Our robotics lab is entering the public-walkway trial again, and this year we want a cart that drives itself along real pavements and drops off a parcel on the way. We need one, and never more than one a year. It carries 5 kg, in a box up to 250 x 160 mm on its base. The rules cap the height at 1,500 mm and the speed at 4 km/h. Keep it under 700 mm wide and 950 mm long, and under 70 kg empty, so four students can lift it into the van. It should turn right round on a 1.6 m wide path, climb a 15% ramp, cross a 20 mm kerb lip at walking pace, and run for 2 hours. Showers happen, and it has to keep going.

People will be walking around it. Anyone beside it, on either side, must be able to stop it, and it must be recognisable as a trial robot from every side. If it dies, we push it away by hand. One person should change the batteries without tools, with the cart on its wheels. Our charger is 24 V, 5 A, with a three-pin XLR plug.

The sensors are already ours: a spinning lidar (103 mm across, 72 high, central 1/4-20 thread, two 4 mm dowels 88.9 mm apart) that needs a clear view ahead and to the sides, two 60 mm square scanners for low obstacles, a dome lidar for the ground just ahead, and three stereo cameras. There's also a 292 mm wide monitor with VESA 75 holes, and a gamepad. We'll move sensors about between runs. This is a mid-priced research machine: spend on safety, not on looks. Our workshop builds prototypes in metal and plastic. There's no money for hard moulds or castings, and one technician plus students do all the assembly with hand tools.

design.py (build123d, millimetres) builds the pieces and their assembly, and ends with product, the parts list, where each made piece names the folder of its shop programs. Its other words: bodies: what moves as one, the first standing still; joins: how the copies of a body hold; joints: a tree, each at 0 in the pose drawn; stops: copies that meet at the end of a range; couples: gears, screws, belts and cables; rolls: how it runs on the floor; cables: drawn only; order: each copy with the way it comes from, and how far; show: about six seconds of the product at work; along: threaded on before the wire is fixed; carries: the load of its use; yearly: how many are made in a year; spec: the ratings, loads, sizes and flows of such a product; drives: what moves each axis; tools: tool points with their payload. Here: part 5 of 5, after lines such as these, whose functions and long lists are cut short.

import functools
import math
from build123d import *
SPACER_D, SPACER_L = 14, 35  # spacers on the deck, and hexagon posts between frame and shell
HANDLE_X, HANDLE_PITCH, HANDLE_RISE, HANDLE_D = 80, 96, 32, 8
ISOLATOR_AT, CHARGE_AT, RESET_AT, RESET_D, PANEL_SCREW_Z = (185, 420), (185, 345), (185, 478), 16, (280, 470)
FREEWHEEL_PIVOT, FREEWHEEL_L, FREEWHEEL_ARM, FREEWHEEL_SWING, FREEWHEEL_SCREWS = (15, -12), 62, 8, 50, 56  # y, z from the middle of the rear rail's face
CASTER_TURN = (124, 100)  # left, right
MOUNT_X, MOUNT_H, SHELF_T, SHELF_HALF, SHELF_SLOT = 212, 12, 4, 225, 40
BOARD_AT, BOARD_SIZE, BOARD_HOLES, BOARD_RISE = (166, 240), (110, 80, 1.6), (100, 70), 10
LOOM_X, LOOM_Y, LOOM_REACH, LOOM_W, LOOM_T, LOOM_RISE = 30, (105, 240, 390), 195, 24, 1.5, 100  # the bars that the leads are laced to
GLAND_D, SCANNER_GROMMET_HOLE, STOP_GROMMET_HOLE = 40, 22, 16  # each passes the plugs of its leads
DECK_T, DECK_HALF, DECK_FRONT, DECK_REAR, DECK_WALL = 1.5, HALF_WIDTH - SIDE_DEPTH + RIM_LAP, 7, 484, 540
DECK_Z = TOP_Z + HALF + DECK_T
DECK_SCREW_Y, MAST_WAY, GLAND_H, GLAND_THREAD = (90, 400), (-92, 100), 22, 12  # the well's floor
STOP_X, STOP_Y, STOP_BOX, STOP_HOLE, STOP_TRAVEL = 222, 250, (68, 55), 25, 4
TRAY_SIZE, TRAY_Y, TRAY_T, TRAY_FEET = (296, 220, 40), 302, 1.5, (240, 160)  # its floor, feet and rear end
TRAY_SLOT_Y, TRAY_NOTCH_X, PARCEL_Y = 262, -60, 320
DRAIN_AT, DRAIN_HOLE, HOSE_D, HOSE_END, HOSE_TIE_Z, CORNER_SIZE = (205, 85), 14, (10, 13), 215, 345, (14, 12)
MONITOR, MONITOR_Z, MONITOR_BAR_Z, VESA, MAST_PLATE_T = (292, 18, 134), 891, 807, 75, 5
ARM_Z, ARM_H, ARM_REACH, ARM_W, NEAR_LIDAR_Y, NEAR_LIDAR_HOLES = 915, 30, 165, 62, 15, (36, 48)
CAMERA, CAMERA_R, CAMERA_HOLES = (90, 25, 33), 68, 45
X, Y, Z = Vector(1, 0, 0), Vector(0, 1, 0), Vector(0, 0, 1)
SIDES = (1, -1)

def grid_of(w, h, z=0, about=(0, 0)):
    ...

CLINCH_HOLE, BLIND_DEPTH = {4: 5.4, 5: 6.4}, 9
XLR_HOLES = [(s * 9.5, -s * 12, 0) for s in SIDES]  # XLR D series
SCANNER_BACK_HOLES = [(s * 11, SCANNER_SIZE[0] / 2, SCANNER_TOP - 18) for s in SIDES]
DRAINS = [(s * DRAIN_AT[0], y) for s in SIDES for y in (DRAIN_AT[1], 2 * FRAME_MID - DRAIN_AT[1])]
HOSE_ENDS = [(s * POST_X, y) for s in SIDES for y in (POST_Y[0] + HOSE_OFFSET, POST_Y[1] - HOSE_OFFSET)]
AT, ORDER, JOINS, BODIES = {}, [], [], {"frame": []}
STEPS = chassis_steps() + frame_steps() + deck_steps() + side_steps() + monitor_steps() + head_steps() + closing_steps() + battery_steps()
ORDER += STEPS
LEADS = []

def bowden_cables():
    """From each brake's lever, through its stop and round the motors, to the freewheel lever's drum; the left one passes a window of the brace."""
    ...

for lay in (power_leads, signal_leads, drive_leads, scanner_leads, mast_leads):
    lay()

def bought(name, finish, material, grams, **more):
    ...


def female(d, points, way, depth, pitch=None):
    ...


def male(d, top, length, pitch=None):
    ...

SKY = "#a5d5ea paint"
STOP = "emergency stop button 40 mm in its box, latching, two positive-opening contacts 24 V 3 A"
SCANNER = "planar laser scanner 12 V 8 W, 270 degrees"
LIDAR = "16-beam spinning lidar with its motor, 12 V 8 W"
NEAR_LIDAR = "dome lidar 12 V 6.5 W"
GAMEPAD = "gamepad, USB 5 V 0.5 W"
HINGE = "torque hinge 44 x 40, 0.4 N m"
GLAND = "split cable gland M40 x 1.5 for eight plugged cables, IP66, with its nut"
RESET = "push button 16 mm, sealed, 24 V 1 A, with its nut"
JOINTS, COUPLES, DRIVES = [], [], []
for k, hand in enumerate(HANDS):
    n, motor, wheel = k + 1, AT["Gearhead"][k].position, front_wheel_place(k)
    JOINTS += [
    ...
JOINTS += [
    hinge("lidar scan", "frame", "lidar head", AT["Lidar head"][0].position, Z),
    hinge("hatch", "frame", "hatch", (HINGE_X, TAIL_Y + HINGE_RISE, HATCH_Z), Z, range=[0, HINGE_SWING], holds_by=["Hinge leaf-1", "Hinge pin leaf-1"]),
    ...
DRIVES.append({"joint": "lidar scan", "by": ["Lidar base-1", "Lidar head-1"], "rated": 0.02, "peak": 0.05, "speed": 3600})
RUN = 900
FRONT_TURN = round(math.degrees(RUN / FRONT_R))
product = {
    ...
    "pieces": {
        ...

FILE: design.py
        "Charge socket": bought("XLR charging socket, female, D series, 24 V 5 A, third pin for inhibit", "black plastic", "zinc", 30, threads=female(3, XLR_HOLES, -Z, 4)),
        "Reset button": bought(RESET, "#27408b plastic", "PA6", 12, threads=male(RESET_D, 0, 14, 1)),
        "Reset nut": bought(RESET, "zinc steel", "steel", 3, threads=female(RESET_D, [(0, 0, 0)], Z, 3, 1)),
        "Stop box": bought(STOP, "#f2703c plastic", "PC", 110),
        "Stop bezel": bought(STOP, "chrome", "zinc", 45),
        "Stop button": bought(STOP, "#d8323c plastic", "PC", 15),
        "Scanner base": bought(SCANNER, "aluminium", "aluminium", 130, threads=female(4, SCANNER_BACK_HOLES, -Y, 8)),
        "Scanner window": bought(SCANNER, "black plastic", "PC", 50),
        "Scanner cap": bought(SCANNER, "#d07a2c plastic", "PC", 30),
        "Lidar base": bought(LIDAR, "aluminium", "aluminium", 330, threads=female(6.35, [(0, 0, 0)], Z, 8, 1.27)),
        "Lidar window": bought(LIDAR, "#2f3a2c plastic", "PC", 50),
        "Lidar lid": bought(LIDAR, "aluminium", "aluminium", 130),
        "Lidar head": bought(LIDAR, "black paint", "aluminium", 320),
        "Near lidar": bought(NEAR_LIDAR, "grey paint", "aluminium", 235, threads=female(3, grid_of(*NEAR_LIDAR_HOLES), -Z, 10)),
        "Near lidar dome": bought(NEAR_LIDAR, "#2b7f8c plastic", "PC", 30),
        "Camera": bought("stereo camera, USB 5 V 2 W", "black paint", "aluminium", 95, threads=female(4, [(s * CAMERA_HOLES / 2, 0, 0) for s in SIDES], Z, 7)),
        "Monitor": bought("monitor 12 inch, 12 V 8 W, VESA 75", "black plastic", "PC-ABS", 620, threads=female(4, grid_of(VESA, VESA), Z, 7)),
        "Gamepad": bought(GAMEPAD, "black plastic", "ABS", 140),
        "Gamepad left grip": bought(GAMEPAD, "#c8404a plastic", "ABS", 30),
        "Gamepad right grip": bought(GAMEPAD, "#c8404a plastic", "ABS", 30),
        "Gamepad strap": bought("releasable cable tie 7 x 550", "white plastic", "PA6", 4, flexible=True),
        "Cable tie": bought("cable tie 3.6 x 200", "black plastic", "PA6", 1, flexible=True),
        "Upper cable tie": bought("cable tie 3.6 x 200", "black plastic", "PA6", 1, flexible=True),
        "Loom tie": bought("cable tie 3.6 x 150", "black plastic", "PA6", 0.6, flexible=True),
        "Long loom tie": bought("cable tie 3.6 x 200", "black plastic", "PA6", 1, flexible=True),
        "Deck seal": bought("clip-on edge seal for 1.5 mm sheet, with a 9 mm sponge bulb", "#c8d0d4 rubber", "rubber EPDM", 90),
        "Drain spout": bought("flanged drain spout 14 mm for 10 mm hose", "black rubber", "rubber EPDM", 3),
        "Drain hose": bought("hose 10 x 13", "black rubber", "rubber EPDM", 20, flexible=True),
        "Slide tape": bought("self-adhesive nylon slide tape 25 x 0.5", "white plastic", "PA6", 6),
        "Reflector": bought("self-adhesive reflector 22 x 30", "#e0c020 plastic", "acrylic", 1),
        "Hinge pin leaf": bought(HINGE, "stainless steel", "stainless steel 304", 20),
        "Hinge leaf": bought(HINGE, "stainless steel", "stainless steel 304", 18),
        "Catch": bought("magnetic catch 15 N", "white plastic", "ABS", 25),
        "Strike": bought("strike plate 16 x 36", "zinc steel", "steel", 4),
        "Handle": bought("bow handle 96 mm, M4", "black anodised aluminium", "aluminium", 19, threads=female(4, [(s * HANDLE_PITCH / 2, 0, 0) for s in SIDES], Z, 10)),
        # Standard parts
        "Axle bearing inner ring": {"bought": "BEARING 6002"},
        "Axle bearing outer ring": {"bought": "BEARING 6002"},
        "Swivel bearing inner ring": {"bought": "BEARING 6004"},
        "Swivel bearing outer ring": {"bought": "BEARING 6004"},
        "Wheel bearing inner ring": {"bought": "BEARING 6001"},
        "Wheel bearing outer ring": {"bought": "BEARING 6001"},
        "Shaft seal": bought("radial shaft seal 20 x 30 x 5", "black rubber", "rubber NBR", 4),
        "Gear key": bought("parallel key DIN 6885 A 5 x 5 x 12", "steel", "steel C45", 2),
        "Pinion key": bought("parallel key DIN 6885 A 5 x 5 x 12", "steel", "steel C45", 2),
        "Hub key": bought("parallel key DIN 6885 A 5 x 5 x 22", "steel", "steel C45", 4),
        "Foot gusset": bought("corner bracket 66 x 66 for 30 x 30 profile", "black paint", "aluminium A380", 65),
        "Tier gusset": bought("corner bracket 28 x 28 for 30 x 30 profile", "dark grey paint", "aluminium A380", 19),
        "Gusset": bought("corner bracket 28 x 28 for 30 x 30 profile", "aluminium", "aluminium A380", 19),
        "Slot nut M5": bought("hammer nut M5 for slot 8, with spring ball", "zinc steel", "steel", 3, threads=female(5, [(0, 0, -0.6)], -Z, 5.8)),
        "Slot nut M6": bought("hammer nut M6 for slot 8, with spring ball", "zinc steel", "steel", 3, threads=female(6, [(0, 0, -0.6)], -Z, 5.8)),
        "Sliding nut M6": bought("slide-in T-slot nut M6 for slot 8, 16 long, with spring ball", "zinc steel", "steel", 8, threads=female(6, [(0, 0, -0.6)], -Z, 5.8)),
        "Rubber mount": bought("rubber mount 16 x 12, M5 stud and nut", "black rubber", "steel", 9, threads=male(5, 0, 6) + female(5, [(0, 0, MOUNT_H)], -Z, 6)),
        "Standoff": bought("hexagon standoff M3 x 10, male and female", "brass", "brass", 2, threads=male(3, 0, 5) + female(3, [(0, 0, BOARD_RISE)], -Z, 7)),
        "Loom post": bought("hexagon standoff M4 x 100, male and female", "aluminium", "aluminium", 11, threads=male(4, 0, 5) + female(4, [(0, 0, LOOM_RISE)], -Z, 7)),
        "Shelf grommet": bought("grommet 26 x 32 x 4", "black rubber", "rubber EPDM", 4),
        "Deck gland": bought(GLAND, "black plastic", "PA6", 45, threads=male(GLAND_D, 0, GLAND_THREAD, 1.5)),
        "Gland nut": bought(GLAND, "black plastic", "PA6", 5, threads=female(GLAND_D, [(0, 0, 0)], Z, 7, 1.5)),
        "Stop grommet": bought("membrane grommet 16 mm, IP67", "black rubber", "rubber EPDM", 2),
        "Plate grommet": bought("slit grommet 16 x 22 x 8", "black rubber", "rubber EPDM", 3),
        "Clinch nut": bought("blind self-clinching nut M5, watertight", "stainless steel", "stainless steel 303", 4, threads=female(5, [(0, 0, -0.9)], Z, BLIND_DEPTH + 0.9)),
        "Bar nut": {"bought": "CLINCH M4"},
        "Insert M5": {"bought": "INSERT M5x8"},
        "Insert M4": {"bought": "INSERT M4x6"},
        "Case dowel": {"bought": "ISO2338 4x26"},
        "Lidar dowel": {"bought": "ISO2338 4x10"},
        "Locknut M4": {"bought": "ISO10511 M4"},
        "Locknut M5": {"bought": "ISO7040 M5"},
        "Locknut M10": {"bought": "ISO7040 M10"},
        "Locknut M12": {"bought": "ISO7040 M12"},
        "Washer M12": {"bought": "ISO7089 M12"},
        "Stem washer": bought("heavy washer DIN 7349 M12", "zinc steel", "steel", 27),
        "Large washer": bought("washer ISO 7094 M5", "zinc steel", "steel", 4),
        "Side washer": bought("washer ISO 7094 M5", SKY, "steel", 4),
        "Washer M5": {"bought": "ISO7089 M5"},
        "Washer M6": {"bought": "ISO7089 M6"},
        "Sealing washer": bought("washer M5 with a bonded EPDM seal", "stainless steel", "stainless steel 304", 1),
        "Lock washer": bought("lock washer DIN 7980 M6", "zinc steel", "spring steel", 0.6),
        "Frame screw": {"bought": "ISO4762 M8x40", "finish": "stainless steel"},
        "Rail screw": {"bought": "ISO4762 M6x30", "finish": "stainless steel"},
        "Case bolt": {"bought": "ISO4762 M6x35", "finish": "stainless steel"},
        "Brace screw": {"bought": "ISO4762 M6x16", "finish": "stainless steel"},
        "Clamp screw": {"bought": "ISO4762 M6x50", "finish": "stainless steel"},
        "Gearhead screw": {"bought": "ISO4762 M5x14", "finish": "stainless steel"},
        "Case screw": {"bought": "ISO4762 M4x20", "finish": "stainless steel"},
        "Rear rim screw": {"bought": "ISO4762 M5x12", "finish": "stainless steel"},
        "Front rim screw": {"bought": "ISO4762 M4x12", "finish": "stainless steel"},
        "Housing screw": {"bought": "ISO4762 M5x14", "finish": "stainless steel"},
        "Block screw": {"bought": "ISO4762 M5x40", "finish": "stainless steel"},
        "Left stop screw": {"bought": "ISO4762 M5x50", "finish": "stainless steel"},
        "Right stop screw": {"bought": "ISO4762 M5x16", "finish": "stainless steel"},
        "Arm screw": {"bought": "ISO4762 M3x40", "finish": "stainless steel"},
        "Board screw": {"bought": "ISO4762 M3x6", "finish": "stainless steel"},
        "Socket screw": {"bought": "ISO4762 M3x8", "finish": "stainless steel"},
        "Terminal screw": {"bought": "ISO4762 M5x25", "finish": "stainless steel"},
        "Plate screw": {"bought": "ISO7380 M6x14", "finish": "stainless steel"},
        "Hood screw": {"bought": "ISO7380 M8x12", "finish": "stainless steel"},
        "Thumb screw": bought("knurled thumb screw DIN 464 M6 x 8", "stainless steel", "stainless steel 303", 28, threads=male(6, 0, 8)),
        "Stud": {"bought": "ISO4026 M5x20", "finish": "stainless steel"},
        "Box screw": {"bought": "ISO7380 M6x8", "finish": "stainless steel"},
        "Pinion screw": {"bought": "ISO7380 M5x10", "finish": "stainless steel"},
        "Shell screw": {"bought": "ISO7380 M5x12", "finish": "stainless steel"},
        "Side screw": {"bought": "ISO7380 M5x12", "finish": SKY},
        "Cap screw": {"bought": "ISO7380 M5x12", "finish": "stainless steel"},
        "Gusset screw": {"bought": "ISO7380 M5x10", "finish": "stainless steel"},
        "Deck screw": {"bought": "ISO7380 M5x10", "finish": "stainless steel"},
        "Shoe screw": {"bought": "ISO7380 M5x10", "finish": "stainless steel"},
        "Shelf screw": {"bought": "ISO7380 M5x10", "finish": "stainless steel"},
        "Spacer screw": {"bought": "ISO7380 M5x45", "finish": "stainless steel"},
        "Arm bolt": {"bought": "ISO7380 M5x45", "finish": "stainless steel"},
        "Bracket screw": {"bought": "ISO7380 M4x12", "finish": "stainless steel"},
        "Scanner screw": {"bought": "ISO7380 M4x10", "finish": "stainless steel"},

        "Bar screw": {"bought": "ISO7380 M4x8", "finish": "stainless steel"},
        "Plug screw": {"bought": "ISO7380 M4x8", "finish": "stainless steel"},
        "Unit screw": {"bought": "ISO7380 M4x6", "finish": "stainless steel"},
        "Mast screw": {"bought": "ISO7380 M4x10", "finish": "stainless steel"},
        "Post screw": {"bought": "ISO7380 M4x12", "finish": "stainless steel"},
        "Hinge screw": {"bought": "ISO7380 M4x12", "finish": "stainless steel"},
        "Monitor plate screw": {"bought": "ISO10642 M5x12", "finish": "stainless steel"},
        "Guide screw": {"bought": "ISO10642 M5x12", "finish": "stainless steel"},
        "Fan screw": {"bought": "TAPPING 4.8x13"},
        "Sign screw": {"bought": "ISO4762 M4x60", "finish": "stainless steel"},
        "Lidar screw": bought("countersunk screw 1/4-20 x 1/2", "stainless steel", "stainless steel 304", 4, threads=male(6.35, -4.2, 8.5, 1.27)),
    },
    "bodies": BODIES,
    "joins": JOINS,
    "joints": JOINTS,
    "couples": COUPLES,
    "drives": DRIVES,
    "stops": [
        {"joint": "hatch", "at": 0, "between": ["Strike-1", "Catch-2"]},
        {"joint": "battery door", "at": 0, "between": ["Strike-2", "Catch-1"]},
        {"joint": "drawer", "at": 0, "between": ["Battery drawer-1", "Long rail-2"]},
    ],
    "rolls": {"along": [0, -1, 0], "wheels": [["left wheel", "Rear tyre-1"], ["right wheel", "Rear tyre-2"]]},
    "tools": [{"on": "Tray-1", "at": [0, PARCEL_Y, DECK_Z + SPACER_L + TRAY_T], "payload_kg": 5}],
    "carries": [{"on": ["Tray-1"], "newtons": 50}],
    # Supply: two 12 V 22 Ah batteries in series, 40 A fuse on the plus post, the drawer's plug and socket, isolator, battery guard, fuse box with minus bus; 6 mm2 leads.
    #   At 23 V the controller parks the cart and has the computer shut down; at 22 V the guard cuts every load.
    # Charging, 5 A: the socket's plus goes through the 7.5 A charge fuse to the drawer's socket, on the battery's side of the isolator, and its minus to the bus.
    #   So the cart charges while switched off, 16 Ah in about 5 h.
    # Motor rail 24 V, 30 A fuse: first and second stop relay in series, then both drivers (8 A rated and 15 A peak each).
    #   The second closes 0.5 s after the first, when the 22 ohm resistor across it has charged the drivers.
    #   Each driver feeds its motor by one lead with three phases and the Hall wires.
    # Stop: both buttons and the freewheel lever's switch lie in series in each channel of the safety relay, each by a four-core lead.
    #   A pressed button, a lifted lever, a pulled plug or a broken lead opens the loop; a contact that sticks shows as a mismatch of the channels.
    #   The relay closes again only on the reset button, and only if the feedback contacts say that both stop relays have opened.
    # Control board 24 V, 3 A fuse: feeds the safety relay, whose one output gives plus to the first stop relay (0.17 A) and the left brake (0.3 A),
    #   and whose other to the second relay and the right brake; each coil has its own transistor for minus, and a zener diode for a quick drop-out.
    #   The charger's inhibit pin holds all four transistors off, whatever the controller does; 10k holds each gate and driver line low during a reset.
    #   The board reads both encoders (5 V), gives the drivers speed and direction, and talks USB to the computer.
    # 19 V 6 A, 7.5 A fuse: computer, 3.2 A.
    # 12 V 7 A, 7.5 A fuse, then the sensor fuse box with 2 A for each: fan, monitor, network switch, both scanners and both lidars' interfaces; 3.8 A.
    #   Each lidar's one cable ends at its interface, which has a 12 V lead and a data lead to the switch.
    # 5 V 5 A, 3 A fuse: USB hub, with three cameras, inertial unit and gamepad; 1.5 A.
    # Supply leads to converters, board, sensors and fan have two cores. The underside is open, as the shell has no floor; the cart has no IP rating.
    "cables": LEADS + bowden_cables(),
    "order": ORDER,
    "show": [
        {"move": {"left swivel": -CASTER_TURN[0], "right swivel": -CASTER_TURN[1], "lidar scan": 360}, "seconds": 1},
        {"move": {"roll": RUN, "left front wheel": FRONT_TURN, "right front wheel": FRONT_TURN, "lidar scan": 1440}, "seconds": 3},
        {"move": {"left stop": STOP_TRAVEL, "right stop": STOP_TRAVEL}, "seconds": 0.5},
        {"move": {"hatch": 110, "freewheel": FREEWHEEL_SWING, "battery door": 110}, "seconds": 1},
        {"move": {"hatch": 0, "freewheel": 0, "battery door": 0, "left stop": 0, "right stop": 0}, "seconds": 1},
    ],
    "spec": {"grams": 55000, "size": [624, 825, 1493], "volts": 24, "watts": 180, "run_hours": 2,
             "flows": [{"of": "water", "bar": 0, "in": [*drain, DECK_Z - DECK_T], "out": [*end, HOSE_END + 3], "bore": 6} for drain, end in zip(DRAINS, HOSE_ENDS)]},
}
